A small prototype firm builds robots to order, each for a single customer: a clinic, a hotel or a showroom. These customers need an egg-shaped wheeled service robot with a ball head, an egg body and a low round base, and no arms. It greets visitors, turns to whoever speaks, shows text or a face, answers aloud and leads people to a room.

It works indoors on level, hard floors, among people and furniture, and must not run down a step. Staff lift it into a car. Its skin shows no screw heads from the front or sides. An emergency stop with positive-opening contacts (IEC 60947-5-1) cuts all drives.

The firm has mills, lathes, a press brake, welding, a laser, filament and powder printers (up to 200 x 200 x 330 mm), vacuum forming, silicone casting, routers and a spray booth. Moulders, foundries, gear cutters, platers and board makers are at hand.

| Need | Target or limit |
|---|---|
| Volume | 20 a year |
| Cost to make, with tools spread over the first 20 | 6,000 euros at most |
| Height, to face a seated person | 700 to 900 mm |
| Circle needed to turn on the spot | 420 mm at most |
| Mass | 14 kg at most |
| Travelling speed | 0.5 m/s at least |
| Running time at 30 W mean draw | 4 h |
| Looking to each side without driving | 150 degrees at least |
| Nodding up and down | 8 degrees each way at least |
| Door strips to cross | 4 mm high |
| Sideways push at the crown without lifting a side | 10 N |
| Travel after an emergency stop | 150 mm at most |
| Firm's charging dock | two contacts, 44 mm apart, 58 mm above the floor; for a 12.8 V battery |

The designer's answer:

**What the brief asks of the structure**

I budget 12 kg: base 6.0, body 4.2, neck 0.5, head 1.3. The hardest load is 10 N sideways at the crown. On a robot 780 mm high that is 7.8 N m at the floor. The drive must start this mass from rest and take it over a 4 mm strip.

**Standing firm and still gripping the floor**

1. *Two driven wheels on the middle line, three castors.* The robot then turns about its own centre. The base is 360 mm wide and the bumper's hard face reaches 187.5 mm from the centre. Its 20 mm soft nose makes that 207.5 mm, so the robot needs a 415 mm circle.

2. *Sprung wheels.* With rigid wheels, a front castor on a 4 mm strip would lift them 4 x 131 / 265 = 2.0 mm, and drive is lost. Each wheel sits on a trailing arm pivoted 78 mm ahead of it. The arm rises 7.5 mm and falls 4.5 mm. Each tyre bears 27 N; the castors share about 64 N.

3. *A beam under both arms.* Independent arms would let the robot lean over the line from front to rear castor until one met its buffer: 7.5 mm in 72, or 81 mm at the crown. A 5 mm steel beam makes them swing as one. Lifting a side then takes 54 N x 0.12 m + 29 N x 0.075 m = 8.7 N m, or 11 N at the crown.

4. *Wheel drive.* Starting at 2 m/s2 takes 12 x 2 = 24 N, or 0.54 N m a wheel. The 37 mm gearmotors give 0.6 N m at 115 rpm, which on 90 mm wheels is 0.54 m/s, and a limited peak of 1.3 N m. On the level they run at 0.6 m/s. Thrust presses the trailing tyres down by 45/78 of itself and so relieves the castors. On the strip the front one then bears about 28 N and needs 28 x 0.84 = 24 N of thrust, or 0.54 N m a wheel, at a friction of 24 / (54 + 14) = 0.35. The tyres themselves need 0.45 to climb it. Two 608 bearings carry each wheel; with 54 N on one tyre the outer bearing sees about 89 N.

**Looking round without driving**

5. *Body and head share the turn.* A head turning 150 degrees alone would twist its whole loom by that much in a short neck. A slip ring would need many signal ways and spend money on endless turning that nobody asked for. The body turns 120 degrees each way and the head 60. The trunk cable twists on the axis, over 198 mm between its ties.

6. *Body yaw.* About 6 kg at a 0.12 m radius of gyration, brought to 45 degrees/s in 0.1 s, needs 0.7 N m. A worm gearmotor of 0.5 N m and 30 rpm through a 20:80 belt gives 2 N m before losses. The worm holds without power. A clutch slips at 2 x 0.35 x 154 N x 7.4 mm x 4 = 3.2 N m, so a hand turning the body spares the worm. The 100 x 116 mm four-point bearing is rated at 9.4 kN; the crown push puts 6.7 N m on it, a couple of 6.7 / 0.108 = 62 N across the race.

7. *Head pan.* Some 1.5 kg at 0.08 m, brought to 90 degrees/s in 0.1 s, needs 0.15 N m. The pan drive is rated at 0.5 N m, with a peak of 1.5, through 24:72 gears. A hollow shaft in two 6805 bearings, 33 mm apart, takes the push with about 106 N on the upper one. If a hand forces the head against its stop, the body's clutch slips at 3.2 N m, so the neck must pass that: 3.2 / 0.024 = 133 N on each dowel and 3.2 / 0.015 = 213 N on the pan gear's set screw, whose hold in the acetal must be worked out before release.

8. *Head tilt about the ball's centre.* The head's gap to its surroundings then stays constant. A 1.3 kg head with its centre 40 mm off the axis needs 0.5 N m; a worm gearmotor gives 1 N m directly. Its clutch slips at 2.1 N m.

**A skin for twenty robots a year**

9. *Printed shells.* Ten large moulds at an assumed 10,000 euros each would add 5,000 euros to each of the first 20 robots, most of the cost aim. So the shells are nylon powder prints with 3 mm walls, filled and painted. They are split to fit the printer, and 3 mm pegs locate the main bonded seams. One peg in a seam has a round hole and the others have slots that point at it, so prints that scatter still close.

10. *A frame inside.* Shells that carried the head would load bonded seams and could not come off for service. Three laser-cut decks on eight 10 mm posts carry it instead. The crown push, taken across a diagonal, puts 10 x 656 / 161 = 41 N along a lower post.

11. *Hidden fixings.* Waist screws lie under a clip-on perforated band, ear screws under snap caps. Base screws enter from below.

**Not hitting people, not falling down steps**

12. *Sensing sets the speed.* At 0.6 m/s, two readings of 70 ms and braking at 2 m/s2 take 84 + 90 = about 170 mm. Braking unloads the trailing tyres, so this needs a friction of 24 / (54 - 14) = 0.6. It runs that fast only with body and head facing ahead and the floor seen clear. Otherwise it creeps at 0.1 m/s, where it stops in 7 mm and downward sensors lie 26 mm ahead of the front castor's trailing contact. After backing, that contact lies as far forward as they do, 160 mm from the centre, so until the castor has swung round the robot must keep to floor it has just crossed.

13. *Bumper.* It has 6 mm of stroke and its hard face leads the chest by 7.3 mm, so even with its nose crushed it meets a wall ahead first. From creeping speed, braking takes 0.1² / (2 x 2) = 2.5 mm. At 0.6 m/s the robot carries 12 x 0.6² / 2 = 2.2 J, of which the bumper's springs take only about 0.1 J. So a foam nose, 20 mm thick along the line of travel, lies below the window, where the rangers look over it. To take the rest in 12 mm of crush, it must push with 2.1 / 0.012 = 175 N on average. It thins out toward the sides and adds nothing to the width.

14. *Emergency stop.* A 40 mm mushroom stands on the back of the right shoulder, 440 mm up. It drops the motor relay, and a second relay lays 4.7 ohm across each wheel motor. I estimate 0.11 m of travel. Logic stays on.

**Power and leads**

15. A 12.8 V, 10 Ah pack holds 128 Wh: 4.3 h at 30 W. It hangs low under the chassis. The drive board sits in the base; the computer and a second board stand on the middle deck. Leads plug into the boards, and the head's leads pass an 18 mm bore and, above it, the yoke's 16 mm lip.

**Making**

- Shells, yoke, head carrier, speaker boxes, sensor arcs: PA12 powder prints. Closed shapes need a way out for powder.
- Visor and windows: acrylic formed over simple tools and trimmed. Bottom cover: ABS, likewise.
- Soft nose: cut from 25 mm closed-cell foam, which gives to the bumper's slight curve.
- Chassis (6061-T6, 5 mm), decks and clamp rings (5052-H32), beam (S235): laser-cut flat.
- Posts, pedestal, turntable, neck housing and shaft, wheel rims: turned 6061-T6. Axles, spindles and tilt hub: stainless 303.
- Wheel arms, yaw slide, tilt plates: milled, with motor pilot and bearing seats in one bore.
- Pan gear: hobbed acetal, driven by a brass pinion.
- Bought: motors, bearings, belt, castors, battery, computer, display, cameras, microphones, speakers, rangers, switches.

**Assembly and service**

1. Bond, fill and paint the shells.
2. Bolt pedestal, yaw bearing and turntable to the chassis. Fit the yaw drive from below, drop on the belt, tension and clamp.
3. Hang the wheel modules; screw on the beam with both arms free.
4. Add drive board, battery, posts, sensors and castors, then base cover, bumper with its soft nose stuck on, and its switches.
5. Fit the lower deck with speakers and bowl, then the middle deck with its boards; tie the trunk and fit the bottom cover. Add neck and top deck.
6. Lower the upper body over the frame and screw it at the waist.
7. Fit the head. Some printed yokes will sit loosely on their dowels: set these in epoxy there, with neck and dowels waxed so that the head still comes off for service. Then fit visor, upper shell and ears. Plug in the chest leads through the back hatch; close it and clip on the band.

The yaw drive drops out through the chassis for new friction washers. Changing the endless belt means lifting the body off.

**Check against the brief**

| Target | Verdict |
|---|---|
| 20 a year | not shown: no hard tooling, but the hours to print and finish the shells must be added up |
| Cost | not costed, so parts and labour must be priced before release; printed shells, flat decks, shared motor types and no slip ring serve it |
| Height | met: 780 mm |
| Turning circle | met: 415 mm |
| Mass | to be tested: 12 kg budget |
| Speed | open until the blow is measured: 0.54 m/s at rated torque |
| Running time | to be tested: 4.3 h from a new, full pack, less as it ages; below 9.4 Ah it misses, and needs a new or larger pack |
| Looking round | met: 180 degrees each side |
| Nodding | met: 10 degrees each way |
| 4 mm strip | to be tested, forward; missed backward |
| 10 N push | to be tested: 11 N by statics |
| Emergency stop | cutting all drives met: a positive-opening contact (IEC 60947-5-1) drops the relay that feeds all five; travel to be tested: 0.11 m estimated |
| Dock contacts | met: 44 mm apart, 58 mm up |
| Hidden screws | met |
| Steps | to be tested |
| Lifting into a car | open: no grips are in the model yet; handholds that bear on the chassis must be added |

Still open: backward thrust unloads the tyres, so strips are taken forward only; as the robot can turn on the spot, the buyer must be asked before release whether that will do. There is no holding brake, so the robot would creep on a ramp and must be kept to level floors. The bumper does not sense a blow square on its side, where its soft nose has run out, and a full-speed blow ahead may still be hard. Either could hurt a shin or a child, so the blow at full speed, ahead and on the side, must be measured before release. If it is more than a shin can bear, the top speed must fall until it is not; if that misses the 0.5 m/s, the buyer must be asked.

design.py (build123d, millimetres) builds the pieces and their assembly, and ends with product, the parts list, where each made piece names the folder of its shop programs. Its other words: bodies: what moves as one, the first standing still; joins: how the copies of a body hold; joints: a tree, each at 0 in the pose drawn; stops: copies that meet at the end of a range; couples: gears, screws, belts and cables; followers: pushed along until they touch; rolls: how it runs on the floor; springs: their two ends; cables: drawn only; order: each copy with the way it comes from, and how far; show: about six seconds of the product at work; along: threaded on before the wire is fixed; yearly: how many are made in a year; spec: the ratings, loads, sizes and flows of such a product; drives: what moves each axis. Part 1 of 5:

FILE: design.py
"""Egg-shaped wheeled service robot: driven base, swivelling egg body, ball head that pans and tilts.

Base, body and head each have x forward and y to their left. Base and body are built from the floor, the head from its centre.
"""

import functools
import itertools
import math
from collections import namedtuple

from build123d import *


# ---------------------------------------------------------------- pose
BASE_HEADING, BODY_HEADING = 297, 188
YAW_RANGE, PAN_RANGE, TILT_RANGE = 120, 60, 10  # each way from straight ahead
OVERRUN = 5  # from the end of yaw and pan to their hard stops

# ---------------------------------------------------------------- shells
WALL = 3
GAP = 0.2  # a side: round trim, and between printed pieces that slip together
GLUE = 0.05  # bond line on curved faces
PEG_D, PEG_L, PEG_FLOAT = 3, 2.5, 1.6  # pegs that locate bonded sections, and how far one can move in a slot
LAND = 0.9  # least thickness of an edge where a sloping wall runs out
FLANGE_T, FLANGE_W = 3, 11  # bonding flange inside each seam
PANE = 2  # visor and windows
# Each large shell is split to fit 200 x 200 x 330 of the printer's room, and some lie turned in it
NEST = {"flank": (0, -90, -149), "band": (-66, 2, -89), "bowl": (104, 0, -90), "bumper": (177, 64, -92), "upper head": (90, -30, 0), "lower head": (-90, 30, 0)}

# base: (radius, height) from the rim up
BASE_ROWS = [(177.5, 37), (180, 49), (177, 66), (166, 86), (155, 97.5), (141, 104.5), (120, 107)]
DISH_X, DISH_R, DISH_Z, DISH_TILT = 20, 126, 105.5, 3.5  # the dish lies forward and deepens to the front
DISH_DEPTH, DISH_BLEND = 5, 5  # its sloping wall is blended into floor and rim
ISLAND_R, ISLAND_Z, BASE_HOLE_R, FELT_Z, FELT_FLOOR = 84, 106, 68, 103.7, 1.5  # seat of the felt ring, and the floor of its groove
COVER_R, COVER_LIP = 145, 1.5  # the cover reaches this far under the bumper, and laps its ends this thick
BUMPER_X, BUMPER_Z, BUMPER_CORNER, BUMPER_SEAM = 8, 96.6, 9, 1.2
BUMPER_SINK, BUMPER_LEAD = 2.5, 10  # its ends lie under the cover's skin; its hard face stands 7 ahead of the chest's eye, which is more than its stroke
BUMPER_TRAVEL, BUMPER_LAP = 6, 3
SOFT_NOSE_T, SOFT_NOSE_X, SOFT_NOSE_Z = 20, 40, (39, 64)  # foam on the bumper: its thickness along x, its rear ends, and its height below the window
BUMPER_RIM_R, BUMPER_RIM_T = 145.5, 1.5  # its top edge ends in a flat rim that slides under the cover
COVER_SEAM_X, COVER_PEG_Y, COVER_PEG_Z = 19, (92, 137), 98.5
BASE_HATCH_X, BASE_HATCH_Y = -84, 64  # front edge and half width of the screwed section over the yaw belt
LEDGE_W, LEDGE_T, LEDGE_Z, LEDGE_GAP = 4, 2, 52, 0.6  # it stands on the chassis; a ledge backs each side seam, clear of it
BASE_WINDOW_X, BASE_WINDOW_Z = 21, (67, 87)
WINDOW_BACKING = 4.3  # the bumper's wall round the window
MAIN_SWITCH_AZ, MAIN_SWITCH_HOLE, CONTROL_Z, CONTROL_R, CONTROL_BOSS, CONTROL_PANEL = 232, 23, 58, 176, 6, 2  # in the rear skirt
SIGHT_HOLE = 10  # the rear rangers and the beacon receiver look through these
CONTACT_Y, CONTACT_X = 22, -176  # charging contacts
COVER_BOSSES = [(111, 84), (-62, 126), (-122, 71), (-134, 44)]  # each on both sides
BUMPER_GUIDES = [(136, 46), (40, 141)]  # each on both sides
BUMPER_SPRING_X, BUMPER_SPRING_Y, BUMPER_PUSH_Z = 177, 32, 57  # faces that meet the springs

# body: (radius, height) from the floor of the bowl to the collar
EGG_ROWS = [(116, 109), (132, 112), (143, 122), (153, 140), (167, 180), (175, 220), (177.5, 260), (175, 300), (167.5, 340),
            (155.5, 380), (138.5, 420), (117, 460), (96.5, 490), (78, 510), (54, 530), (46.5, 540), (44, 549)]
SHOULDER_Z = 399  # seam under the lowest groove
CHIN_Y, CHIN_Z, CHIN_SEAM = 48, 202, 0.5  # the seam at each end is filled
HATCH_Y, HATCH_DROP = 76, 4  # half width of the back hatch, and how far it slides down to come out
STOP_AZ, STOP_Z, STOP_SLOPE = 193, 440, 28  # the emergency stop stands high on the back, square to the skin
STOP_SINK, STOP_DISH_R, STOP_DISH_FLARE = 9, 20, 4  # in a dish
GROOVE_Z, GROOVE_PITCH, GROOVE_R, GROOVE_DEPTH = 403, 6.3, 2.4, 1.6
GROOVE_ENDS = [96, 84, 75, 69, 64, 60, 56, 52, 48, 44, 40, 37, 33, 30, 26, 23, 22, 21, 22, 25, 33]  # from the middle plane
PANEL_Z, PANEL_RISE, PANEL_BEVEL = 325.5, 2, 2.4
PANEL_OUTLINE = [(0, 58.5), (50, 57), (80, 53), (102, 44), (115, 24), (118, 0)]  # a quarter, seen from the side
BAND_TOP, BAND_TOP_R, BAND_BOTTOM, BAND_BOTTOM_R = 243, 347, 179, 323  # seen from the side its edges are arcs
BAND_T, LIP_L = 2.2, 4
BAND_NOTCH = [(0, 180.5), (20, 184.5), (36, 194), (44, 199), (52, 201.8), (62, 206.5)]
HOLE_PITCH = 7.2  # degrees between the columns of holes, in band and head strip
BAND_ROWS, BAND_HOLE, BAND_MARGIN = 12, 2.5, 3.5
WAIST_AZ, HATCH_AZ, HOOK_AZ = (46.8, 68.4, 111.6, 133.2), 162, (68.4, 111.6)  # straps between the columns
STRAP_W, TAB_DEPTH, TAB_DROP, TAB_T = 12, 7.5, 11, 2.5
HOOK_T, HOOK_W, HOOK_L, BARB = 2, 18, 16, 0.8  # snap hooks; the back of a barb slopes at 45 degrees, so that a pull frees it
BOWL_BOSS, BOWL_HOLE_R = (75, 75), 69
SEAM_PEGS_AZ = (40, 90, 135)
SHOULDER_PEGS = [(-1, 430), (-1, 505), (1, 505)]  # rear or front, and height
BEZEL_OUTLINE = [(0, 184), (19, 187.5), (36, 197.5), (46.5, 213), (50, 231), (47, 247), (39.5, 262), (29, 280), (19.5, 300), (14.5, 322), (13.5, 350),
                 (16, 379), (22, 410), (27, 437), (29, 457), (26, 476), (15.5, 485.5), (0, 488)]
WINDOW_OUTLINE = [(0, 324.5), (6.5, 327.5), (8.8, 336), (8.8, 354), (11.5, 378), (15.5, 400), (20, 426), (23.5, 453), (21.5, 471), (13.5, 479.5), (0, 482)]
BEZEL_RISE, BEZEL_LAP, BEZEL_EDGE = 2, 2.5, 1.5
DISC_Z, DISC_R, DISC_RISE = 233, 37, 1
EYE_OUTLINE = [(-36, 3.5), (-28, 4.5), (-15, 11.5), (0, 16), (15, 11.5), (28, 4.5), (36, 3.5)]  # upper lid of the ridge across the disc
EYE_X, EYE_LID, LID_R, EYEBALL_R, LENS_D = 181, 3, 110, 36, 8

# head
HEAD_R, HEAD_Z, COLLAR_GAP = 120, 660, 1.5
VISOR_X, VISOR_H, VISOR_SLOPE, VISOR_CORNER = 36, 40.5, 0.38, 4  # rear edge, half height there, how it opens to the front, and its rounded corners
EAR_R, EAR_SEAT, EAR_FACE, EAR_FLUTES = 34, 114, 130, 32
FLUTE_R, FLUTE_DEPTH, FLUTE_BLEND, EAR_EDGE = 1.5, 1.4, 2, 3
CAP_R, CAP_H = 26, 8
EAR_PAD, EAR_BORE, EAR_FLOOR, EAR_LIP, EAR_SCREW_R = 107, 21, 4, 5, 14
STRIP_H, STRIP_T, STRIP_COLUMNS, STRIP_ROWS, STRIP_ROW_PITCH, STRIP_HOLE = 32, 1.8, 21, 5, 6.4, 3
NECK_SLOT = (78, 34)  # under the collar
HEAD_BOSS = (40, 72, -60)  # four seats of the carrier

# ---------------------------------------------------------------- fasteners and fits
PITCH = {2: 0.4, 2.5: 0.45, 3: 0.5, 4: 0.7, 5: 0.8, 6: 1, 8: 1.25, 22: 1}
TAP_DRILL = {2: 1.6, 3: 2.5, 4: 3.3, 5: 4.2, 6: 5, 8: 6.8}
CLEAR = {2: 2.4, 2.9: 3.2, 3: 3.4, 4: 4.5, 5: 5.5, 8: 8.5}
PILOT = {2.2: 1.7, 2.9: 2.3}  # for tapping screws in nylon
INSERT_D = {2: 3, 3: 4, 4: 5}
CLINCH_D, STANDOFF_D = {3: 4.2, 4: 5.4}, 4.2  # shanks of self-clinching nuts and standoffs
LEAD = 0.5  # lead-in chamfers
SLIP, PRESS, SHAFT_PRESS, PIN_PRESS = 0.03, 0.02, 0.01, 0.03  # play of a slip fit; how tight a bearing sits in its housing and on its shaft, and a dowel in its hole
TILT_PRESS, THIN_LEAD = 0.01, 0.3  # the small tilt bearings have little play and thin journals
TOMMY_D = 3  # cross holes by which round posts are tightened
M3_THREAD, POST_THREAD, PEDESTAL_THREAD, TURNTABLE_THREAD = 8, 11, 10, 9  # depths of blind threads
BOARD_T = 1.6

# ---------------------------------------------------------------- bought units
MOTOR_D, MOTOR_OFFSET, MOTOR_PCD, MOTOR_BOSS, MOTOR_L = 37, 7, 31, 12, 67.8  # 37 mm spur gearmotor with encoder
MOTOR_SHAFT, MOTOR_FLAT, MOTOR_SHAFT_L = 6, 2.5, 21  # the flat lies that far from the axis
WORM_HOLES, WORM_SHAFT_L, WORM_BOSS = [(8, 9), (-25, 9)], 14, 10  # 46 x 32 worm gearmotor, holes on both sides
WHEEL_BEARING, NECK_BEARING, TILT_BEARING = (8, 12.5, 22, 7), (25, 28.8, 37, 7), (8, 10.6, 16, 5)  # 608, 6805, 688: bore, inner ring, outside, width
PULLEY_BEARING = (8, 11.5, 19, 6)  # 698
YAW_BEARING = (100, 116, 8)
MAGNET = (22, 32, 4)  # ring magnet of the angle sensors: bore, outside, height
RANGER, RANGER_HOLES = (26, 13), 20
RANGER_CHIP, SPOT_CHIP = (6.4, 3, 1.6), (4.4, 2.4, 1)  # of the rangers with 8 x 8 zones, and of those with one narrow beam
CAMERA, CAMERA_HOLES, LENS_BARREL, CAMERA_H = 25, 21, 14, 16
DISPLAY, DISPLAY_HOLES = (121, 76), (113, 84)  # 5 inch
MIC_D, MIC_PCD, MIC_HOLES = 70, 62, 32
COMPUTER, COMPUTER_HOLES = (56, 85), (49, 58)
PORTS_Y, NETWORK_X, USB_X, USB_Z, VIDEO_Y, HEADER_X = 44.5, -17.75, (1, 19), (5.5, 13.5), -16.5, -24.5  # its sockets: Raspberry Pi 4 layout
SPEAKER, SPEAKER_CUT, SPEAKER_HOLES = 52, 48, 42
TILT_MAGNET, TILT_MAGNET_Y = (6, 10), 41  # its end stands 1.6 from the sensor's chip
STOP_D, STOP_HOLE, STOP_TRAVEL, STOP_THREAD, STOP_DEPTH, STOP_TABS = 22, 22.3, 4, 10, 26, 8  # short-body emergency stop, in a hole to IEC 60947-5-1
STOP_COLLAR, STOP_STEM, STOP_HEAD, STOP_RISE = (29, 8), 17, 40, 21
SHELL_SOCKET = (19, 8, 17)  # panel socket, ten ways

# subminiature microswitch of the bumper
SWITCH_HX = -8.6  # lever's hinge along x
SWITCH_HY = 7.6  # lever's hinge above the mounting holes
SWITCH_REACH = 16  # lever's length from its hinge
SWITCH_LIFT = 12.5  # lever's slope at rest
SWITCH_WIDE = 3.6  # lever width
SWITCH_ROLLER = 0  # roller diameter, 0 for a plain lever
SWITCH_RISE = 0  # roller's axis above the lever
SWITCH_L = 19.8  # case length
SWITCH_H = 10.2  # case height
SWITCH_T = 6.4  # case thickness
SWITCH_BELOW = 2.9  # mounting holes above the case's foot
SWITCH_PITCH = 9.5  # between the mounting holes
SWITCH_HOLE = 2.35  # mounting hole
SWITCH_PX = -2.5  # plunger from the middle, along x
SWITCH_PD = 2  # plunger diameter
SWITCH_TX = [-8, 0.8, 8]  # terminals along x
SWITCH_TERM_W = 3.2  # terminal width
SWITCH_TERM_L = 6.4  # terminal length
SWITCH_TERM_T = 0.5  # terminal thickness
SWITCH_EYE = 1.6  # hole in the terminal, 0 for none
LEVER_HINGE, LEVER_T = (SWITCH_HX, SWITCH_HY), 0.3
LEVER_TRIP, LEVER_END = 5, 2  # degrees at which its lever trips and bottoms

# ---------------------------------------------------------------- chassis
CHASSIS_R, CHASSIS_Z, CHASSIS_T = 157, 79, 5
CHASSIS_TOP = CHASSIS_Z + CHASSIS_T
GUIDE_D, GUIDE_L, GUIDE_HEAD = 5, 6, 9  # shoulder screws that guide the bumper
GUIDE_SPARE = (1, 0)  # slot left ahead of the front and the rear guides: the rear ones are the stops at rest
LEVER_SET, LEVER_TOUCH = (LEVER_TRIP + LEVER_END) / 2, 14  # a rear guide's head holds the lever at this angle, so far from its hinge
HOLDER, HOLDER_SCREWS, HOLDER_SET, HOLDER_WINDOW = (37, 11, 14.5), [(-14.5, 0), (-22.5, 0)], 3, (15, 8)  # each switch's holder slides by HOLDER_SET
LUG_Z, LUG_H, LUG_SEAT = CHASSIS_TOP + 0.1, 9.5, (8, 0.5)  # an insert is set flush in each lug's spot face, which leaves the chassis 0.5 of play
BUMPER_SPRING = (0.8, 10, 9, 33, 24)  # wire, outside, coils, free length, fitted length
SPRING_SEAT, SPRING_PEG = 12, (7.6, 5)
CONTROL_NOTCH = (26, 135)  # width and inner radius: the cover lifts off with its switch
ARC_R, ARC_Z, ARC_SPAN, ARC_PAD, ARC_SCREWS = (151, 156), 64, 29, 8, [(150, 9), (150, 27)]  # front and rear sensor arcs; their screws by radius and angle
RANGER_AZ, RANGER_Z, RANGER_SLOPE, RANGER_FOOT = (-64, -32, 0, 32, 64), 72, 27, 11  # on the bumper, where they look upward, square through the window
HOOD, HOOD_WALL, HOOD_DOME = (13, 9, 3.6), 1, 60  # a hood parts each ranger's emitter from its receiver, right up to the window
REAR_AZ, REAR_R, REAR_Z = 163, 158, 72  # a ranger and a cliff sensor on each side of the back
SIDE_CLIFF_AZ, SIDE_CLIFF_R, CLIFF_DROP = 53, 151, 40  # all cliff sensors look straight down: one in the track of each wheel
CLIFF_AZ, CLIFF_R, CLIFF_Z = 15, 166, 41  # and two at each end, beyond the castors
BATTERY, BATTERY_X, BATTERY_PAD = (92, 152, 38), 71, (50, 130, 7)
TRAY_T, TRAY_PLAY, TRAY_LIP, TRAY_LIP_W = 1.5, 0.5, 14, 120
TRAY_SCREWS = [(-21, 0), (-8, 0)]  # from the pivot: the tray's ears lie under the pivot blocks, which keep the battery sideways
BOTTOM_Z, BOTTOM_T, BOTTOM_R, BOTTOM_RIM = 30, 2, 152, (171, 38)
BASE_POSTS, POST_D = [(-20, 143), (-122, 48)], 10
FOOT_POST, FOOT_POST_D = (96, 85), 16
FOOT_D, FOOT_Z, FOOT_COLLAR, FOOT_STUD, FOOT_TOMMY_Z = 11, 6, (15, 3), 10, 16
DRIVE_BOARD, DRIVE_BOARD_HOLES, DRIVE_BOARD_X, DRIVE_BOARD_STAND = (150, 58), (140, 48), -53, 12

# wheels: the arms trail, so that thrust presses the tyres down, and a beam makes them swing as one, so that the robot cannot rock sideways
WHEEL_R, WHEEL_W, TRACK, RIM_D = 45, 20, 240, 74
WHEEL_SLOT = (80, 26)
WHEEL_UP, WHEEL_DOWN = 5.5, 3.3  # degrees that the arms swing: the wheels rise 7.5 to the buffers and fall 4.5
ARM_Y, ARM_L, ARM_W, ARM_H, ARM_PLATE, ARM_NOSE, ARM_FILLET = 80, 78, 26.8, 10, 7, 42, 5.5
ARM_FOOT, ARM_BACK, ARM_TOP, ARM_LUG = 15, 9, MOTOR_OFFSET + MOTOR_D / 2, 10  # under and over the axle; width of the lug that meets the buffer
ARM_STEP_X, ARM_STEP, ARM_BUFFER_X = 49, 13, 26  # its front end is stepped to pass the pivot block
ARM_PLATE_R, NOSE_R, PIVOT_R, ARM_BORE, KEY_HOLE = 20, 14, 9, 19, 6
BEAM_T, BEAM_W, BEAM_SCREW_X, BEAM_PLAY = 5, 20, 14, 3
BEARING_Z, CLIP_GROOVE = 25, (23, 1.1)  # from the motor's face; DIN 472 22 x 1
AXLE_D, AXLE_START, AXLE_END, AXLE_SCREW_Z, AXLE_FLAT = 14, 7, 58, 15, 3.3
HUB_D, WEB_Z, HUB_SCREW_Z = 18, 43, 54
PIVOT_D, PIVOT_L, BUSH_D = 8, 16, 10
PIVOT_SIDE = (PIVOT_L - ARM_W + ARM_STEP) / 2  # beside each face of an arm's eye: the bush's flange and 0.1 of play
PIVOT_BLOCK, PIVOT_BLOCK_X, PIVOT_BLOCK_PITCH = (35, 15, 43), -8.5, 13  # its middle lies behind the pivot
PIVOT_BLOCK_Y, TRAY_Z = ARM_Y + ARM_STEP - PIVOT_SIDE - PIVOT_BLOCK[1] / 2, CHASSIS_Z - PIVOT_BLOCK[2] - TRAY_T
DOWEL_D, DOWEL_L, DOWEL_PITCH, DOWEL_HOLE = 3, 12, 27, 3.1  # two dowels square it to the chassis, whose holes leave room for the scatter of their pitch
WHEEL_SPRING, WHEEL_SPRING_X = (1.4, 12.5, 9, 43, 29), 42
SLEEVE, SLEEVE_COLLAR, SLEEVE_HOLE = (4.3, 6.5, 41.5), (9.2, 4), 8.5  # passes through spring and arm; a washer under it ends the arm's fall
DROP_WASHER = (4.3, 12, 1)  # ISO 7093 M4

# castors
CASTOR_X, CASTOR_D, CASTOR_W, CASTOR_H, CASTOR_TRAIL = 147, 34, 11, 48, 13
REAR_CASTOR = (-118, 88)  # on both sides
CASTOR_POST_D, CASTOR_STEM, CASTOR_SWEEP = 20, 12, 31

# ---------------------------------------------------------------- slip clutches of yaw and tilt
# A disc spring squeezes the driven piece between two friction washers. At a friction of 0.35 the body slips at 3.2 N m and the head at 2.1 N m.
SPINDLE_D, SPINDLE_START, SPINDLE_SOCKET, SPINDLE_DRILLED, SPINDLE_FLATS, SPINDLE_FLANGE_T = TILT_BEARING[0], 5.5, 9, 10.5, 6, 3  # lengths along a spindle count from its motor's face
SPINDLE_SCREW_Z, JOURNAL_PLAY, KEYED_PLAY = 12.3, 0.02, 0.1
FRICTION_WASHER, KEYED_T, CLUTCH_NUT_H = (8.2, 20, 1), 1.5, 4
DISC_SPRING = (8.2, 16)  # DIN 2093
Clutch = namedtuple("Clutch", "shoulder flange driven disc fitted")  # faces at the bearing and the first washer; thickness of the driven piece; the disc spring's sheet and fitted height
YAW_CLUTCH, TILT_CLUTCH = Clutch(20, 29.5, 5, 0.4, 0.53), Clutch(10, 20, 3, 0.6, 0.71)

# ---------------------------------------------------------------- body yaw
BELT_PITCH, BELT_TEETH, BELT_W, BELT_BACK, BELT_LAND, BELT_Z = 5, 95, 9, 1.17, 0.57, 96  # HTD 5M
TURNTABLE_TEETH, PULLEY_TEETH, BELT_SPAN = 80, 20, 101
GROOVE_W, GROOVE_H = 3.2, 2.16  # HTD 5M pulley
PULLEY_FLANGE, PULLEY_H, PULLEY_RECESS = (36, 1.5), 12.5, 21  # it has no upper flange: the belt drops on, and the turntable's shoulder keeps it down
SLIDE, SLIDE_AT, SLIDE_SCREWS, SLIDE_TRAVEL = (70, 52, 5), (1, 10), [(28, 0), (24, 24), (-26, 24)], 6  # the slide tightens the belt, and is clamped from below beside the motor
SLIDE_BORE = 17.5  # between its two bearings
SLIDE_WINDOW, PULLEY_WINDOW = (43, 32), PULLEY_FLANGE[0] + 2  # the whole drive drops out through the chassis, with pulley and clutch
PEDESTAL_D, PEDESTAL_ROOM, PEDESTAL_BORE, PEDESTAL_FLOOR, PEDESTAL_PILOT, PEDESTAL_PCD = 103, 84, 40, 14, 46, 80
YAW_BEARING_Z = 108
YAW_TOP = YAW_BEARING_Z + YAW_BEARING[2]
TURNTABLE_D, TURNTABLE_BORE, TURNTABLE_Z, TEETH_H, TURNTABLE_PCD = 134, 113, 90, 12, 125
INNER_RING_T, OUTER_RING_T, INNER_RING_PCD = 2, 5, 92
NIP = 0.2  # each race stands this far above its seat, so that its ring clamps it
YAW_PIN_D, STOP_PIN_L, YAW_PIN_Z = 4, 20, 104
FELT = (148, 156, 5)  # a dust baffle: the bowl clears it by 0.3
BUSH_BORE, BUSH_FLANGE, BUSH_SCREW_X, YAW_MAGNET_Z = 16, (42, 7), 16, 108
TRUNK_D, ANCHOR_X, ANCHOR_H, ANCHOR_T, ANCHOR_DROP, TIE_Z, TIE = 6, 26, 6, 3.5, 24, -20, (2.5, 1)  # the trunk is tied to an anchor at each end of its twist
SENSOR_BOARD, SENSOR_HOLES, SENSOR_CHIP_X, SENSOR_SOCKET, SENSOR_STAND = (28, 22), [(1.5, 7), (1.5, -7)], -7.5, (9, 0), 6
SENSOR_R = 18.5  # of the chip beside a ring magnet, where its field is 54 mT radial and 34 mT tangential

# ---------------------------------------------------------------- frame
LOWER_DECK_Z, LOWER_DECK_T, LOWER_DECK_R = YAW_TOP + OUTER_RING_T, 3, 116
FRAME_POST_XY, FRAME_POST_D, FRAME_POST_L, FRAME_STUD = 57, 10, 170, 11
MIDDLE_DECK_Z, MIDDLE_DECK_T, MIDDLE_DECK_R = LOWER_DECK_Z + LOWER_DECK_T + FRAME_POST_L, 2, 115
TOP_DECK_Z, TOP_DECK_T, TOP_DECK_R = MIDDLE_DECK_Z + MIDDLE_DECK_T + FRAME_POST_L, 3, 90
GROMMET_HOLE, GROMMET_BORE, LEAD_GROMMET_Y = 25, 19, 80
BOARD_STAND, COMPUTER_X, COMPUTER_HOLES_Y = 8, -62, -10
SHELL_SOCKET_AT = (-90, -44)  # the leads of light and emergency stop plug in here, just inside the hatch
BODY_BOARD, BODY_BOARD_HOLES, BODY_BOARD_X = (70, 90), (60, 80), 60
SPEAKER_BOX, SPEAKER_BOX_Y, SPEAKER_BOX_WALL, SPEAKER_Z, SPEAKER_FEET = (66, 56, 116), 104, 2.5, 208, [(27, 82), (27, 106)]
CHEST_CAMERA_X = 160
CHEST_RANGER_Z, CHEST_RANGER_SLOPE = 460, 31  # it looks up through the chest window, for table edges
LIGHT_W, LIGHT_T, LIGHT_Z, TROUGH_DEPTH = 8, 1.5, (340, 440), 8

# ---------------------------------------------------------------- neck
HOUSING_D, HOUSING_L, HOUSING_FLANGE, HOUSING_PILOT, HOUSING_PCD, HOUSING_BORE = 44, 38, (70, 8), (42, 2), 60, 34
NECK_D, NECK_BORE, NECK_COLLAR, NECK_Z, NECK_TOP, NECK_PCD = 30, 18, 33, 420.5, 552, 24
NECK_GROOVE = (23.9, 1.3)  # DIN 471 25 x 1.2
NECK_RING_T, NECK_DOWEL_L, NYLON_PRESS = 3, 10, 0.1  # a steel ring spreads the screws' force over the yoke, and two dowels turn it
DOWEL_FLOAT = 0.6  # the second dowel stands in a slot that points at the first
NECK_RING_BORE, LOOM_LIP = NECK_BORE + 2 * GAP, (1, 5)  # a lip of the yoke, so thick and high, keeps the leads off the ring
MODULE, GEAR_TEETH, PINION_TEETH, BACKLASH = 1, 72, 24, 0.1
GEAR_Z, GEAR_W, GEAR_HUB, PINION_HUB = 473, 8, (44, 10), (16, 7)
PAN_PIN_D, PAN_PIN_R, PAN_PIN_Z = 6, 28.5, 459
NECK_POCKET_D, NECK_POCKET_R = 4.2, 12  # the gear's set screw stands in this pocket as a driving pin
MESH_SET = 1  # the pan motor slides this far to set the backlash

# ---------------------------------------------------------------- head
YOKE_W, YOKE_Y, TILT_MOTOR_Y, YOKE_FLOOR, YOKE_KNEE, YOKE_TOP = 32, 52, 42, -102, -76, 16
SHIELD_R, SHIELD = (114, 116), (126, 52)
TILT_HUB_Y, TILT_HUB_D, TILT_FLANGE, TILT_HUB_PCD = 46.5, 12.5, (26, 3), 19
TILT_PLATE, TILT_PLATE_X, TILT_SENSOR_STAND = (44, 28), -8, 3.5  # a bearing plate lies over the worm motor's holes
YOKE_ARM_T, TILT_SPIGOT, SPIGOT_GAP, SEAT_RELIEF = 4, 14, 0.1, (12, 0.5)  # its spigot passes the yoke's arm and takes the motor's boss
MOTOR_KEY_HOLE = 3  # the key reaches the tilt motor's screws through carrier and clutch plate
CHEEK_Y, CHEEK_T, CHEEK_PAD = 56, 3, 7
CLUTCH_PLATE_D, CLUTCH_PLATE_PCD, CLUTCH_PILOT = 38, 30, 1.5
FACE_X, DISPLAY_X, DISPLAY_Z, HEAD_CAMERA_X, HEAD_CAMERA_Z = 68, 76, -10, 80, 43
HEAD_RANGER_SLOPE = -27  # a ranger looks down through the visor at the floor ahead, for stairs
TIE_PLATE_X, TIE_PLATE_Z = -68, -5  # it joins the carrier's cheeks at the back
MIC_Z, MIC_TUBE, MIC_PORT = 107, 9, 2  # the array's face lies under the crown, each capsule under a port of its own
MIC_GASKET, MIC_GASKET_HOLE, MIC_SQUEEZE, MIC_BOSS = (72, 3), 5.4, 1, 7
BUFFER_X, BUFFER_Y, BUFFER_Z = 31, 48, -55

# sockets on the made boards: x, y of their middles
DRIVE_SOCKETS = {"right bumper": (-59, 24), "right wheel": (-42, 24), "battery": (-24, 22), "trunk": (0, 12), "yaw sensor": (12, 24), "left wheel": (42, 24), "left bumper": (59, 24),
                 "rangers": (70, 8), "left cliff": (70, -11), "rear sensors": (53, -24), "beacon": (35, -24), "charger": (-17, -22), "main switch": (-30, -22), "yaw motor": (-43, -24),
                 "right cliff": (-70, -11)}
BODY_SOCKETS = {"trunk": (-29, 24), "computer": (-29, 0), "pan motor": (-29, -24), "tilt motor": (-20, -40), "pan sensor": (-7, -40), "tilt sensor": (9, -40),
                "right speaker": (30, 20), "head ranger": (30, 6), "display": (30, -7), "shell": (30, -23), "left speaker": (19, 40)}
SOCKET_H = 8


UP, DOWN = (Align.CENTER, Align.CENTER, Align.MIN), (Align.CENTER, Align.CENTER, Align.MAX)
CUT, KEEP = Mode.SUBTRACT, Mode.INTERSECT
FAR = 600  # beyond every shell


# ================================================================ shared forms
def polar(radius, degrees):
    return radius * math.cos(math.radians(degrees)), radius * math.sin(math.radians(degrees))


def both_sides(points):
    return [(x, side * y) for side in (1, -1) for x, y in points]


def corners(x, y):
    return both_sides([(x, y), (-x, y)])


def radial(degrees, radius, z):
    """A place whose z points outward from the upright axis, and whose y points up."""
    return Rot(0, 0, degrees) * Location(Plane.YZ.offset(radius)) * Pos(0, z, 0)


def block(x, y, z):
    """A box between three pairs of limits."""
    with BuildPart() as box:
        with Locations((sum(x) / 2, sum(y) / 2, sum(z) / 2)):
            Box(abs(x[1] - x[0]), abs(y[1] - y[0]), abs(z[1] - z[0]))
    return box.part


def turned(profile):
    """A round body from its (radius, z) corners."""
    with BuildPart() as body:
        with BuildSketch(Plane.XZ):
            Polygon(*profile, align=None)
        revolve(axis=Axis.Z)
    return body.part


def handed(part, side):
    """The piece as built for the left side (1), or its mirror image (-1)."""
    with BuildPart() as piece:
        add(part if side > 0 else part.mirror(Plane.XZ))
    return piece.part


def nest(name, side=1):
    """How a shell is turned to lie in the printer."""
    x, y, z = NEST[name]
    return Rot(side * x, y, side * z)


def nested(part, name, side=1):
    with BuildPart() as piece:
        with Locations(nest(name, side)):
            add(part)
    return piece.part


@functools.cache
def skin_curve(name):
    rows, ways = {"egg": (EGG_ROWS, [(1, 0), (-0.2, 1)]), "base": (BASE_ROWS, [(0.4, 1), (-1, 0)])}[name]
    return Edge.make_spline([Vector(*row) for row in rows], [Vector(*way).normalized() for way in ways], scale=False)


@functools.cache
def skin_rows(name, depth):
    """(radius, height) along a skin, that far under it."""
    curve = skin_curve(name)
    count = round(curve.length / 6)
    steps = [(curve @ (k / count), curve % (k / count)) for k in range(count + 1)]
    return [(at.X - depth * way.Y, at.Y + depth * way.X) for at, way in steps]


def skin_radius(name, z, depth=0):
    rows = skin_rows(name, depth)
    return next(a + (b - a) * (z - low) / (high - low) for (a, low), (b, high) in zip(rows, rows[1:]) if high >= z)


def egg_radius(z, depth=0):
    return skin_radius("egg", z, depth)


@functools.cache
def skin(name, depth=0):
    """The solid egg or base, that far under its skin. Those under the skin run out through the open end."""
    rows = skin_rows(name, depth)
    first, last, past = rows[0], rows[-1], 2 + abs(depth)
    if name == "egg":
        closing = [last, (last[0], last[1] + past), (0, last[1] + past), (0, first[1]), first]
    else:
        closing = [last, (0, last[1]), *([(0, first[1] - past), (first[0], first[1] - past)] if depth else [(0, first[1])]), first]
    with BuildPart() as body:
        with BuildSketch(Plane.XZ.rotated((0, 0, -100 if name == "egg" else 178))):
            with BuildLine():
                Spline(*rows)
                Polyline(*closing)
            make_face()
        revolve(axis=Axis.Z)
    return body.part


@functools.cache
def layer(name, outer, inner):
    """What lies between two depths under a skin."""
    with BuildPart() as shell:
        add(skin(name, outer))
        add(skin(name, inner), mode=CUT)
    return shell.part


def within(body, *limits, less=()):
    """What the body shares with all the limits, without the bodies in less."""
    with BuildPart() as rest:
        add(body)
        for limit in limits:
            add(limit, mode=KEEP)
        for other in less:
            add(other, mode=CUT)
    return rest.part


def circle_of(diameter, count, start=0):
    return [polar(diameter / 2, start + k * 360 / count) for k in range(count)]


def grid(x, y, at=(0, 0)):
    return [(at[0] + u, at[1] + v) for u, v in corners(x / 2, y / 2)]


def moved(points, place):
    return [tuple((place * Pos(*point)).position)[:2] for point in points]


def drill_depth(d, thread):
    return round(thread + 2 * PITCH[d] + 0.5, 1)


def tapped(d, thread):
    """A blind tapped hole down from z = 0, with the drilled hole and point under it."""
    core, depth = TAP_DRILL[d] / 2, drill_depth(d, thread)
    return turned([(0, 0), (d / 2, 0), (d / 2, -thread), (core, -thread), (core, -depth), (0, -depth - 0.6 * core)])


def holes(points, diameter):
    """A sketch of round holes, to be added to another or cut from it."""
    with BuildSketch() as spots:
        with Locations(*points):
            Circle(diameter / 2)
    return spots.sketch


def peg_holes(points, fixed=0):
    """One peg of a seam has a round hole; the others have slots that point at it."""
    u, v = points[fixed]
    with BuildSketch() as pattern:
        add(holes([(u, v)], PEG_D + 2 * GAP))
        for x, y in points[:fixed] + points[fixed + 1:]:
            with Locations((x, y)):
                SlotCenterToCenter(PEG_FLOAT, PEG_D + 2 * GAP, rotation=math.degrees(math.atan2(v - y, u - x)))
    return pattern.sketch


def arc_slot(radius, reach, pin, play=0.5):
    """The way of a stop pin that swings by reach to both sides of x."""
    reach -= math.degrees(play / radius)
    with BuildSketch() as slot:
        SlotArc(CenterArc((0, 0), radius, -reach, 2 * reach, mode=Mode.PRIVATE), pin + 2 * play)
    return slot.sketch


def coil(wire, outside, coils, free, fitted):
    return turned([(outside / 2 - wire, 0), (outside / 2, 0), (outside / 2, fitted), (outside / 2 - wire, fitted)])


def ring(bore, outside, height):
    return turned([(bore / 2, 0), (outside / 2, 0), (outside / 2, height), (bore / 2, height)])


def bare_board(size, points):
    with BuildPart() as board:
        with BuildSketch():
            RectangleRounded(*size, 2)
            add(holes(points, 3.2), mode=CUT)
        extrude(amount=BOARD_T)
    return board.part


def behind_window(degrees, radius, z, slope):
    """The seat of a ranger that looks square through a window, from the point where it meets the inner face."""
    return radial(degrees, radius, z) * Rot(-slope, 0, 0) * Pos(0, 0, -GLUE - HOOD[2] - BOARD_T)


def looking_down(degrees, radius, z):
    """The seats of a pair of cliff sensors."""
    return [radial(side * degrees, radius, z) * Rot(90, 0, 180) for side in (1, -1)]


# places in the base, the body and the head
FLIP = Rot(180, 0, 0)
BUMPER = Pos(BUMPER_LEAD, 0, 0)
YAW_MOTOR_Z = CHASSIS_Z - YAW_CLUTCH.shoulder
YAW_MOTOR = Pos(-BELT_SPAN, 0, YAW_MOTOR_Z) * Rot(0, 0, 90)
YAW_SENSOR = Rot(0, 0, 180) * Pos(SENSOR_R - SENSOR_CHIP_X, 0, CHASSIS_TOP + PEDESTAL_FLOOR + SENSOR_STAND)
DRIVE_SEAT = Pos(DRIVE_BOARD_X, 0, CHASSIS_TOP - DRIVE_BOARD_STAND) * Rot(0, 0, 90) * FLIP
CLIFF_SEATS = looking_down(SIDE_CLIFF_AZ, SIDE_CLIFF_R, CHASSIS_Z - CLIFF_DROP)
FRONT_CLIFF_SEATS, REAR_CLIFF_SEATS = [looking_down(degrees, CLIFF_R, CLIFF_Z) for degrees in (CLIFF_AZ, REAR_AZ)]
RANGER_SEATS = [BUMPER * behind_window(degrees, skin_radius("base", RANGER_Z, BUMPER_SINK + PANE), RANGER_Z, RANGER_SLOPE) for degrees in RANGER_AZ]
CHEST_RANGER = behind_window(0, egg_radius(CHEST_RANGER_Z, PANE - BEZEL_RISE), CHEST_RANGER_Z, CHEST_RANGER_SLOPE)
HEAD_RANGER = behind_window(0, *polar(HEAD_R - PANE, HEAD_RANGER_SLOPE), HEAD_RANGER_SLOPE)
*REAR_RANGER_SEATS, BEACON_SEAT = [radial(degrees, REAR_R, REAR_Z) for degrees in (REAR_AZ, -REAR_AZ, 180)]
CASTOR_POSTS = [(CASTOR_X, 0), *both_sides([REAR_CASTOR])]
MAIN_SWITCH = radial(MAIN_SWITCH_AZ, CONTROL_R, CONTROL_Z)
CONTACTS = [radial(180, -CONTACT_X, CONTROL_Z) * Pos(side * CONTACT_Y, 0, 0) for side in (1, -1)]
STOP_BUTTON = radial(STOP_AZ, round(egg_radius(STOP_Z)), STOP_Z) * Rot(-STOP_SLOPE, 0, 0) * Pos(0, 0, -STOP_SINK)
BODY_SEAT = Pos(BODY_BOARD_X, 0, MIDDLE_DECK_Z + BOARD_STAND)
COMPUTER_SEAT = Pos(COMPUTER_X, 0, MIDDLE_DECK_Z + BOARD_STAND) * Rot(0, 0, 90)  # its USB sockets face the hatch
SHELL_SOCKET_SEAT = Pos(*SHELL_SOCKET_AT, MIDDLE_DECK_Z + MIDDLE_DECK_T)
PAN_SPAN = MODULE * (GEAR_TEETH + PINION_TEETH) / 2
PAN_MOTOR = Pos(-PAN_SPAN, 0, TOP_DECK_Z) * Rot(0, 0, -90)
PAN_SENSOR = Rot(0, 0, 90) * Pos(SENSOR_R - SENSOR_CHIP_X, 0, TOP_DECK_Z - HOUSING_FLANGE[1] - CLIFF_DROP - BOARD_T)
TILT_MOTOR = radial(90, TILT_MOTOR_Y, 0) * Rot(0, 0, 90)
TILT_SENSOR = radial(-90, TILT_MOTOR_Y - TILT_SENSOR_STAND - BOARD_T, 0) * Rot(0, 0, -90) * Pos(-SENSOR_CHIP_X, 0, 0)
RANGER_SCREWS = [(-RANGER_HOLES / 2, 0), (RANGER_HOLES / 2, 0)]
MOTOR_SCREWS = [(x, y - MOTOR_OFFSET) for x, y in circle_of(MOTOR_PCD, 6, 30)]
ARM_SCREWS = [(-x, -y) for x, y in MOTOR_SCREWS[3:]]
PAN_MOTOR_SCREWS = MOTOR_SCREWS[::2]


def tommy_hole(z):
    with BuildPart() as hole:
        with Locations((0, 0, z)):
            Cylinder(TOMMY_D / 2, FAR, rotation=(90, 0, 0))
    return hole.part


def switch_seat(side):
    """A bumper switch lies flat under the chassis. The head of a rear guide holds its lever down, and lets go in the first millimetre of the stroke."""
    x, y = BUMPER_GUIDES[1]
    guide = Pos(*LEVER_HINGE) * Rot(0, 0, LEVER_SET) * Pos(LEVER_TOUCH, (LEVER_T + GUIDE_HEAD) / 2, SWITCH_T / 2)
    return Location(Plane((x, side * y, CHASSIS_Z - GAP - SWITCH_T / 2), x_dir=(0, side, 0), z_dir=(0, 0, side))) * Pos(-guide.position)


SWITCH_SCREWS = [(-SWITCH_PITCH / 2, 0), (SWITCH_PITCH / 2, 0)]
HOLDER_SEATS = [Pos(*tuple(switch_seat(side).position)[:2], CHASSIS_Z) * Rot(0, 0, 90 * side) for side in (1, -1)]


def holder_screws():
    return [point for seat in HOLDER_SEATS for point in moved(HOLDER_SCREWS, seat)]


def ranger_pad():
    """It lies between a ranger's board and the window, and reaches down to the window's ledge."""
    half = RANGER[0] / 2 + 1
    return block((-half, half), (-RANGER_FOOT, RANGER[1] / 2), (BOARD_T, BOARD_T + HOOD[2]))


def ranger_room():
    """For a ranger's board, its hood and its two inserts."""
    with BuildPart() as room:
        with Locations((0, 0, BOARD_T)):
            Box(RANGER[0] + 2 * GAP, RANGER[1] + 2 * GAP, 10, align=DOWN)
            Box(HOOD[0] + 2 * GAP, HOOD[1] + 2 * GAP, HOOD[2], align=UP)
            with Locations(*RANGER_SCREWS):
                Cylinder(INSERT_D[2] / 2, HOOD[2], align=UP)
    return room.part


# ================================================================ base shells
def dish(grow=0):
    rim = DISH_R + grow * math.tan(math.radians(22.5))
    with BuildPart() as scoop:
        with BuildSketch(Plane.XZ) as half:
            Polygon((0, 0), (rim - DISH_DEPTH, 0), (rim, DISH_DEPTH), (COVER_R, DISH_DEPTH), (COVER_R, 30), (0, 30), align=None)
            fillet(half.vertices().sort_by(Axis.X)[2:4], DISH_BLEND)
        revolve(axis=Axis.Z)
    return Pos(0, 0, DISH_Z - grow) * Rot(0, DISH_TILT, 0) * Pos(DISH_X, 0, 0) * Rot(0, 0, 180) * scoop.part


def bumper_opening():
    with BuildPart() as zone:
        with BuildSketch(Plane.XZ) as side:
            with Locations((BUMPER_X, BUMPER_Z + BUMPER_SEAM)):
                Rectangle(FAR, FAR, align=(Align.MIN, Align.MAX))
            fillet(side.vertices(), BUMPER_CORNER)
        extrude(amount=FAR, both=True)
    return zone.part


def bumper_skin(depth):
    return BUMPER * skin("base", BUMPER_SINK + depth)


def bumper_layer(outer, inner):
    return BUMPER * layer("base", BUMPER_SINK + outer, BUMPER_SINK + inner)


def base_window_zone(grow=0):
    return block((BASE_WINDOW_X - grow, FAR), (-FAR, FAR), (BASE_WINDOW_Z[0] - grow, BASE_WINDOW_Z[1] + grow))


@functools.cache
def base_cover():
    with BuildPart() as posts:  # bosses that stand on the chassis, and the flanges of the seam
        with Locations(*[(x, y, CHASSIS_TOP) for x, y in both_sides(COVER_BOSSES)]):
            Cylinder(5, 30, align=UP)
            Cylinder(INSERT_D[4] / 2, 9, align=UP, mode=CUT)
        with Locations(*[(COVER_SEAM_X, y, z - 4) for y, z in cover_pegs()]):
            Box(2 * FLANGE_T, 12, 15, align=UP)
    with BuildPart() as cover:
        add(skin("base"))
        add(within(skin("base", WALL), less=[dish(WALL - 0.5)]), mode=CUT)
        add(within(posts.part, skin("base", 1)))
        add(dish(), mode=CUT)
        add(within(turned([(0, 0), (ISLAND_R, 0), (ISLAND_R, ISLAND_Z), (0, ISLAND_Z)]), dish(1)))
        with Locations((0, 0, ISLAND_Z)):
            Cylinder(ISLAND_R - 1, 10, align=UP, mode=CUT)
        with Locations((0, 0, FELT_Z - FELT_FLOOR)):  # groove of the felt ring
            add(ring(FELT[0] - 5, FELT[1] + 5, 3))
        with Locations((0, 0, FELT_Z)):
            add(ring(FELT[0] - 2 * GAP, FELT[1] + 2 * GAP, FELT[2]), mode=CUT)
        Cylinder(BASE_HOLE_R, FAR, mode=CUT)
        core = turned([(0, 0), (COVER_R, 0), (COVER_R, FAR), (0, FAR)])
        add(within(bumper_opening(), less=[core]), mode=CUT)
        brim = round(skin_radius("base", BUMPER_Z + BUMPER_SEAM + LAND), 1)
        add(within(Pos(0, 0, LAND + GAP) * bumper_opening(), ring(2 * brim, FAR, FAR)), mode=CUT)  # a blunt edge over the bumper
        way = block((BUMPER_X - BUMPER_LAP - BUMPER_TRAVEL - 1, BUMPER_X + BUMPER_CORNER), (-FAR, FAR), (0, BUMPER_Z + BUMPER_SEAM / 2))
        add(within(way, skin("base", COVER_LIP), less=[core]), mode=CUT)  # the bumper's ends slide in here
    return cover.part


def cover_pegs():
    return [(side * y, COVER_PEG_Z) for y in COVER_PEG_Y for side in (1, -1)]


def make_base_top():
    with BuildPart() as top:
        add(within(base_cover(), block((COVER_SEAM_X, FAR), (-FAR, FAR), (0, FAR))))
        with BuildSketch(Plane.YZ.offset(COVER_SEAM_X)):
            add(peg_holes(cover_pegs()))
        extrude(amount=FLANGE_T, mode=CUT)
    return top.part


def base_hatch_zone(grow=0):
    return block((-FAR, BASE_HATCH_X + grow), (-BASE_HATCH_Y - grow, BASE_HATCH_Y + grow), (0, FAR))


@functools.cache
def make_left_base_rear():
    edge = block((-FAR, BASE_HATCH_X), (BASE_HATCH_Y - LEDGE_W, BASE_HATCH_Y + LEDGE_W), (LEDGE_Z, FAR))
    with BuildPart() as rear:
        add(within(base_cover(), block((-FAR, COVER_SEAM_X), (0, FAR), (0, FAR)), less=[base_hatch_zone(GAP)]))
        with BuildSketch(Plane.YZ.offset(COVER_SEAM_X)):
            with Locations(*[(y, COVER_PEG_Z) for y in COVER_PEG_Y]):
                Circle(PEG_D / 2)
        extrude(amount=PEG_L)
        add(within(layer("base", WALL - 0.5, WALL + LEDGE_GAP + LEDGE_T), edge, less=[within(base_hatch_zone(GAP), less=[skin("base", WALL + LEDGE_GAP)])]))  # the hatch's ledge
    return rear.part

def with_seat(shell, place, hole, boss):
    """A sunk flat seat in the rear skirt."""
    seat = max(hole + 5, 14) / 2
    with BuildPart() as skirt:
        add(shell)
        add(within(place * Pos(0, 0, -1) * ring(seat, 2 * seat + 3.8, 6), skin("base", 1)))
        with Locations(place):
            Cylinder(seat + 2, boss, align=DOWN)
            Cylinder(seat, 10, align=UP, mode=CUT)
            with Locations((0, 0, -CONTROL_PANEL)):
                Cylinder(seat, 10, align=DOWN, mode=CUT)
            Cylinder(hole / 2, 20, mode=CUT)
    return skirt.part


def make_right_base_rear():
    return with_seat(handed(make_left_base_rear(), -1), MAIN_SWITCH, MAIN_SWITCH_HOLE, CONTROL_BOSS)


def make_base_hatch():
    """With its two screws out it slides straight back from under the bowl, and bares the yaw belt."""
    shell = within(base_cover(), base_hatch_zone(-GAP))
    for place in CONTACTS:
        shell = with_seat(shell, place, CLEAR[4], CONTROL_PANEL)
    with BuildPart() as hatch:
        add(shell)
        with Locations(*REAR_RANGER_SEATS, BEACON_SEAT):
            Cylinder(SIGHT_HOLE / 2, 30, align=UP, mode=CUT)
    return hatch.part


def make_bumper():
    guides = [(x, y, LUG_Z) for x, y in both_sides(BUMPER_GUIDES)]
    springs = [Pos(BUMPER_SPRING_X, side * BUMPER_SPRING_Y, BUMPER_PUSH_Z) * Rot(0, -90, 0) for side in (1, -1)]
    zone = block((BUMPER_X - BUMPER_LAP, FAR), (-FAR, FAR), (BASE_ROWS[0][1], BUMPER_Z))
    rim = BUMPER * Pos(0, 0, BUMPER_Z - BUMPER_RIM_T) * Rot(0, 0, 180) * ring(2 * BUMPER_RIM_R, FAR, WALL)
    with BuildPart() as bumper:
        add(within(bumper_skin(0), zone, less=[within(bumper_skin(WALL), less=[rim])]))
        backing = round(skin_radius("base", BASE_WINDOW_Z[1] + WALL - LAND, BUMPER_SINK + WINDOW_BACKING), 1)
        add(within(bumper_layer(1.5, WINDOW_BACKING), base_window_zone(WALL), BUMPER * Rot(0, 0, 180) * ring(2 * backing, FAR, FAR)))
        with BuildPart(mode=Mode.PRIVATE) as inside:  # guide lugs and spring seats
            with BuildSketch(Plane.XY.offset(LUG_Z)):
                with Locations(*[Pos(x, y) * Rot(0, 0, math.degrees(math.atan2(y, x))) * Pos(13, 0) for x, y, _ in guides]):
                    RectangleRounded(40, 14, 5)
            extrude(amount=LUG_H)
            with Locations(*springs):
                Cylinder(SPRING_SEAT / 2, 15, align=DOWN)
        add(within(inside.part, bumper_skin(2.5)))
        add(within(base_window_zone(GAP), less=[bumper_skin(PANE + GLUE)]), mode=CUT)
        add(within(base_window_zone(-2), less=[bumper_skin(WALL + 1.5)]), mode=CUT)
        add([within(seat * ranger_pad(), bumper_skin(PANE + GAP)) for seat in RANGER_SEATS])
        with Locations(*RANGER_SEATS):
            add(ranger_room(), mode=CUT)
        with Locations(*springs):
            add(spring_peg())
        with Locations(*guides):
            Cylinder(LUG_SEAT[0] / 2, LUG_SEAT[1], align=UP, mode=CUT)
            Cylinder(INSERT_D[4] / 2, LUG_H, align=UP, mode=CUT)
    return nested(bumper.part, "bumper")


def spring_peg():
    radius, length = SPRING_PEG[0] / 2, SPRING_PEG[1]
    return turned([(0, 0), (radius, 0), (radius, length - 1), (radius - 1, length), (0, length)])


def make_base_window():
    """Black acrylic of the grade that passes infrared."""
    return within(bumper_layer(0, PANE), base_window_zone())


def make_soft_nose():
    """Its outer face is the bumper's own, moved ahead, so it thins out toward the sides."""
    return within(block((SOFT_NOSE_X, FAR), (-FAR, FAR), SOFT_NOSE_Z), Pos(SOFT_NOSE_T, 0, 0) * bumper_skin(0), less=[bumper_skin(-GLUE)])


def make_ranger_hood():
    """It stands on a ranger's board, with its middle wall on the chip and its domed face at the window."""
    wide, high = (HOOD[0] - 3 * HOOD_WALL) / 2, HOOD[1] - 2 * HOOD_WALL
    with BuildPart() as hood:
        Box(*HOOD[:2], HOOD_DOME, align=UP)
        with Locations((0, 0, HOOD[2] - HOOD_DOME)):
            Sphere(HOOD_DOME, rotation=(90, 0, 0), mode=KEEP)
        with GridLocations(wide + HOOD_WALL, 0, 2, 1):
            Box(wide, high, 15, align=UP, mode=CUT)
        Box(RANGER_CHIP[0] + 2 * GAP, RANGER_CHIP[1] + 2 * GAP, RANGER_CHIP[2], align=UP, mode=CUT)
    return hood.part


# ================================================================ body shells
def under_edge(top, radius, grow=0):
    """All that lies under one of the band's edges."""
    with BuildPart() as zone:
        with BuildSketch(Plane.XZ):
            with Locations((0, top - radius)):
                Circle(radius + grow)
        extrude(amount=FAR, both=True)
    return zone.part


def under_top(grow=0):
    return under_edge(BAND_TOP, BAND_TOP_R, grow)


def under_bottom(grow=0):
    return under_edge(BAND_BOTTOM, BAND_BOTTOM_R, grow)


def edge_height(top, radius, degrees):
    """The height of one of the band's edges, that far round from the front."""
    z = top
    for _ in range(6):
        z = top - radius + math.sqrt(radius**2 - polar(egg_radius(z), degrees)[0] ** 2)
    return z


def waist_screw(degrees):
    """The face on which a shell's tab lies against a strap of the bowl: radius and height."""
    z = round(edge_height(BAND_TOP, BAND_TOP_R, degrees) - TAB_DROP)
    return round(egg_radius(z) - TAB_DEPTH), z


def band_catch(degrees):
    """Where a hook of the band catches behind a strap: x, y, z."""
    z = round(edge_height(BAND_BOTTOM, BAND_BOTTOM_R, degrees) + 20)
    x, y = polar(egg_radius(z, BAND_T), degrees)
    return round(x), round(y - HOOK_L), z


def band_notch(drop=0):
    edge = [(y, z - drop) for y, z in [(-y, z) for y, z in BAND_NOTCH[:0:-1]] + BAND_NOTCH]
    with BuildPart() as notch:
        with BuildSketch(Plane.YZ):
            with BuildLine():
                Spline(*edge)
                Polyline(edge[-1], (edge[-1][0], DISC_Z), (edge[0][0], DISC_Z), edge[0])
            make_face()
        extrude(amount=FAR)
    return notch.part


def chest_outline(half, grow=0):
    """A closed curve seen from the front, from its left half, grown all round."""
    curve = Edge.make_spline([Vector(*p) for p in half + [(-y, z) for y, z in half[-2:0:-1]]], periodic=True)
    count = round(curve.length / 5)
    steps = [(curve @ (k / count), curve % (k / count)) for k in range(count)]
    return [(at.X + grow * way.Y, at.Y - grow * way.X) for at, way in steps]


@functools.cache
def chest_zone(name, grow=0):
    with BuildPart() as zone:
        with BuildSketch(Plane.YZ.offset(50)):
            with BuildLine():
                outline = chest_outline({"bezel": BEZEL_OUTLINE, "window": WINDOW_OUTLINE}[name], grow)
                Spline(*outline[5:], *outline[:5], periodic=True)
            make_face()
        extrude(amount=150)
    return zone.part


def disc_zone(grow=0):
    with BuildPart() as zone:
        with Locations(radial(0, 100, DISC_Z) * Rot(0, 0, 30)):
            Cylinder(DISC_R + grow, 100, align=UP)
    return zone.part


def waist_tabs(angles):
    with BuildPart() as tabs:
        for degrees in angles:
            with Locations(radial(degrees, *waist_screw(degrees))):
                with Locations((0, -STRAP_W / 2, 0)):
                    Box(STRAP_W, STRAP_W + TAB_DROP, 10, align=(Align.CENTER, Align.MIN, Align.MIN))
        add(skin("egg", BAND_T + 2 * GAP), mode=KEEP)
    return tabs.part


@functools.cache
def waist_shell():
    """The body's wall from the band up to the shoulders, with the lip that backs the band and the tabs that are screwed to the bowl."""
    angles = [*WAIST_AZ, HATCH_AZ, -HATCH_AZ]
    with BuildPart() as shell:
        add(within(layer("egg", 0, WALL), block((-FAR, FAR), (-HATCH_Y - 1, FAR), (0, SHOULDER_Z)), less=[within(under_top(), less=[band_notch()])]))
        add(within(layer("egg", BAND_T + GAP, BAND_T + GAP + WALL), block((-FAR, FAR), (-HATCH_Y, FAR), (0, FAR)), under_top(8), less=[under_top(-LIP_L)]))
        add(waist_tabs(angles))
        with Locations(*[radial(degrees, *waist_screw(degrees)) for degrees in angles]):
            Cylinder(CLEAR[3] / 2, 20, mode=CUT)
            with Locations((0, 0, TAB_T)):
                Cylinder(3.3, 10, align=UP, mode=CUT)
    return shell.part


def hatch_zone(grow=0):
    return block((-FAR, 0), (-HATCH_Y - grow, HATCH_Y + grow), (0, SHOULDER_Z + grow))


def seam_flange(z):
    return within(layer("egg", WALL - 0.5, FLANGE_W), block((-FAR, FAR), (0, FAR), z), less=[block((-FAR, 0), (-FAR, HATCH_Y + 1), (0, FAR))])


def seam_pegs():
    return [(*polar(egg_radius(SHOULDER_Z, 7), degrees), SHOULDER_Z) for degrees in SEAM_PEGS_AZ]


def side_panel():
    upper = [(-x, z) for x, z in PANEL_OUTLINE[:0:-1]] + PANEL_OUTLINE
    curve = Edge.make_spline([Vector(x, PANEL_Z + z) for x, z in upper + [(x, -z) for x, z in upper[-2:0:-1]]], periodic=True)
    steps = [(curve @ (k / 60), curve % (k / 60)) for k in range(60)]

    def loop(inset, y=None, depth=0):
        flat = [(at.X + inset * way.Y, at.Y - inset * way.X) for at, way in steps]
        points = [Vector(x, y or math.sqrt(egg_radius(z, depth) ** 2 - x**2), z) for x, z in flat]
        return Wire(Edge.make_spline(points, periodic=True, parameters=list(range(61))))

    foot, brow = -PANEL_BEVEL, PANEL_BEVEL
    with BuildPart() as panel:  # its bevel rises from under the skin to above the panel's face
        add(Solid.make_loft([loop(foot, y=40), loop(foot, depth=1), loop(brow, depth=-PANEL_RISE - 1), loop(brow, y=200)], ruled=True))
        add(skin("egg", -PANEL_RISE), mode=KEEP)
        add(skin("egg", 2), mode=CUT)
    return panel.part


@functools.cache
def flank():
    beside_chin = within(band_notch(), block((0, FAR), (CHIN_Y + CHIN_SEAM, FAR), (0, FAR)))
    chin_room = within(block((0, FAR), (0, HATCH_Y), (0, CHIN_Z)), less=[beside_chin])
    with BuildPart() as shell:
        add(within(waist_shell(), block((-FAR, FAR), (0, FAR), (0, FAR)), less=[hatch_zone(GAP), chin_room]))
        add(side_panel())
        add(seam_flange((SHOULDER_Z - FLANGE_T, SHOULDER_Z)))
        add(chest_zone("bezel", -BEZEL_LAP), mode=CUT)
        with BuildSketch(Plane.XY.offset(SHOULDER_Z)):
            add(peg_holes([peg[:2] for peg in seam_pegs()], fixed=1))
        extrude(amount=-FLANGE_T, mode=CUT)
    return shell.part


def make_left_flank():
    return nested(flank(), "flank")


def make_right_flank():
    return nested(handed(flank(), -1), "flank", -1)


def make_chin():  # the flanks' rim under the chest disc is a piece of its own
    zone = block((0, FAR), (-CHIN_Y, CHIN_Y), (BAND_NOTCH[0][1] - LIP_L, CHIN_Z))
    with BuildPart() as chin:
        add(within(layer("egg", 0, WALL), zone, band_notch()))
        add(within(layer("egg", BAND_T + GAP, FLANGE_W - 3), zone))  # it backs the band
        add(chest_zone("bezel", -BEZEL_LAP), mode=CUT)
    return chin.part


def make_hatch():
    with BuildPart() as hatch:
        add(within(waist_shell(), hatch_zone(-GAP)))
        add(within(layer("egg", WALL - 0.5, 2 * WALL), block((-FAR, 0), (-40, 40), (SHOULDER_Z - 12, SHOULDER_Z - 3))))
        add(within(layer("egg", WALL + GAP, 2 * WALL - GAP), block((-FAR, 0), (-39, 39), (SHOULDER_Z - 6, SHOULDER_Z + 3))))  # tucks under the shoulders
    return hatch.part


def groove(z, end):
    """One round-ended groove of the left shoulder."""
    radius = egg_radius(z, GROOVE_DEPTH - GROOVE_R)
    start = math.degrees(math.asin(end / radius))
    with BuildPart() as tool:
        with BuildSketch(Plane.XZ.rotated((0, 0, start))):
            with Locations((radius, z)):
                Circle(GROOVE_R)
        revolve(axis=Axis.Z, revolution_arc=180 - 2 * start)
        for degrees, way in ((start, -1), (180 - start, 1)):
            with Locations(Rot(0, 0, degrees) * Pos(radius, 0, z) * Rot(-90 * way, 0, 0)):
                Sphere(GROOVE_R, arc_size1=0, align=None)
    return tool.part
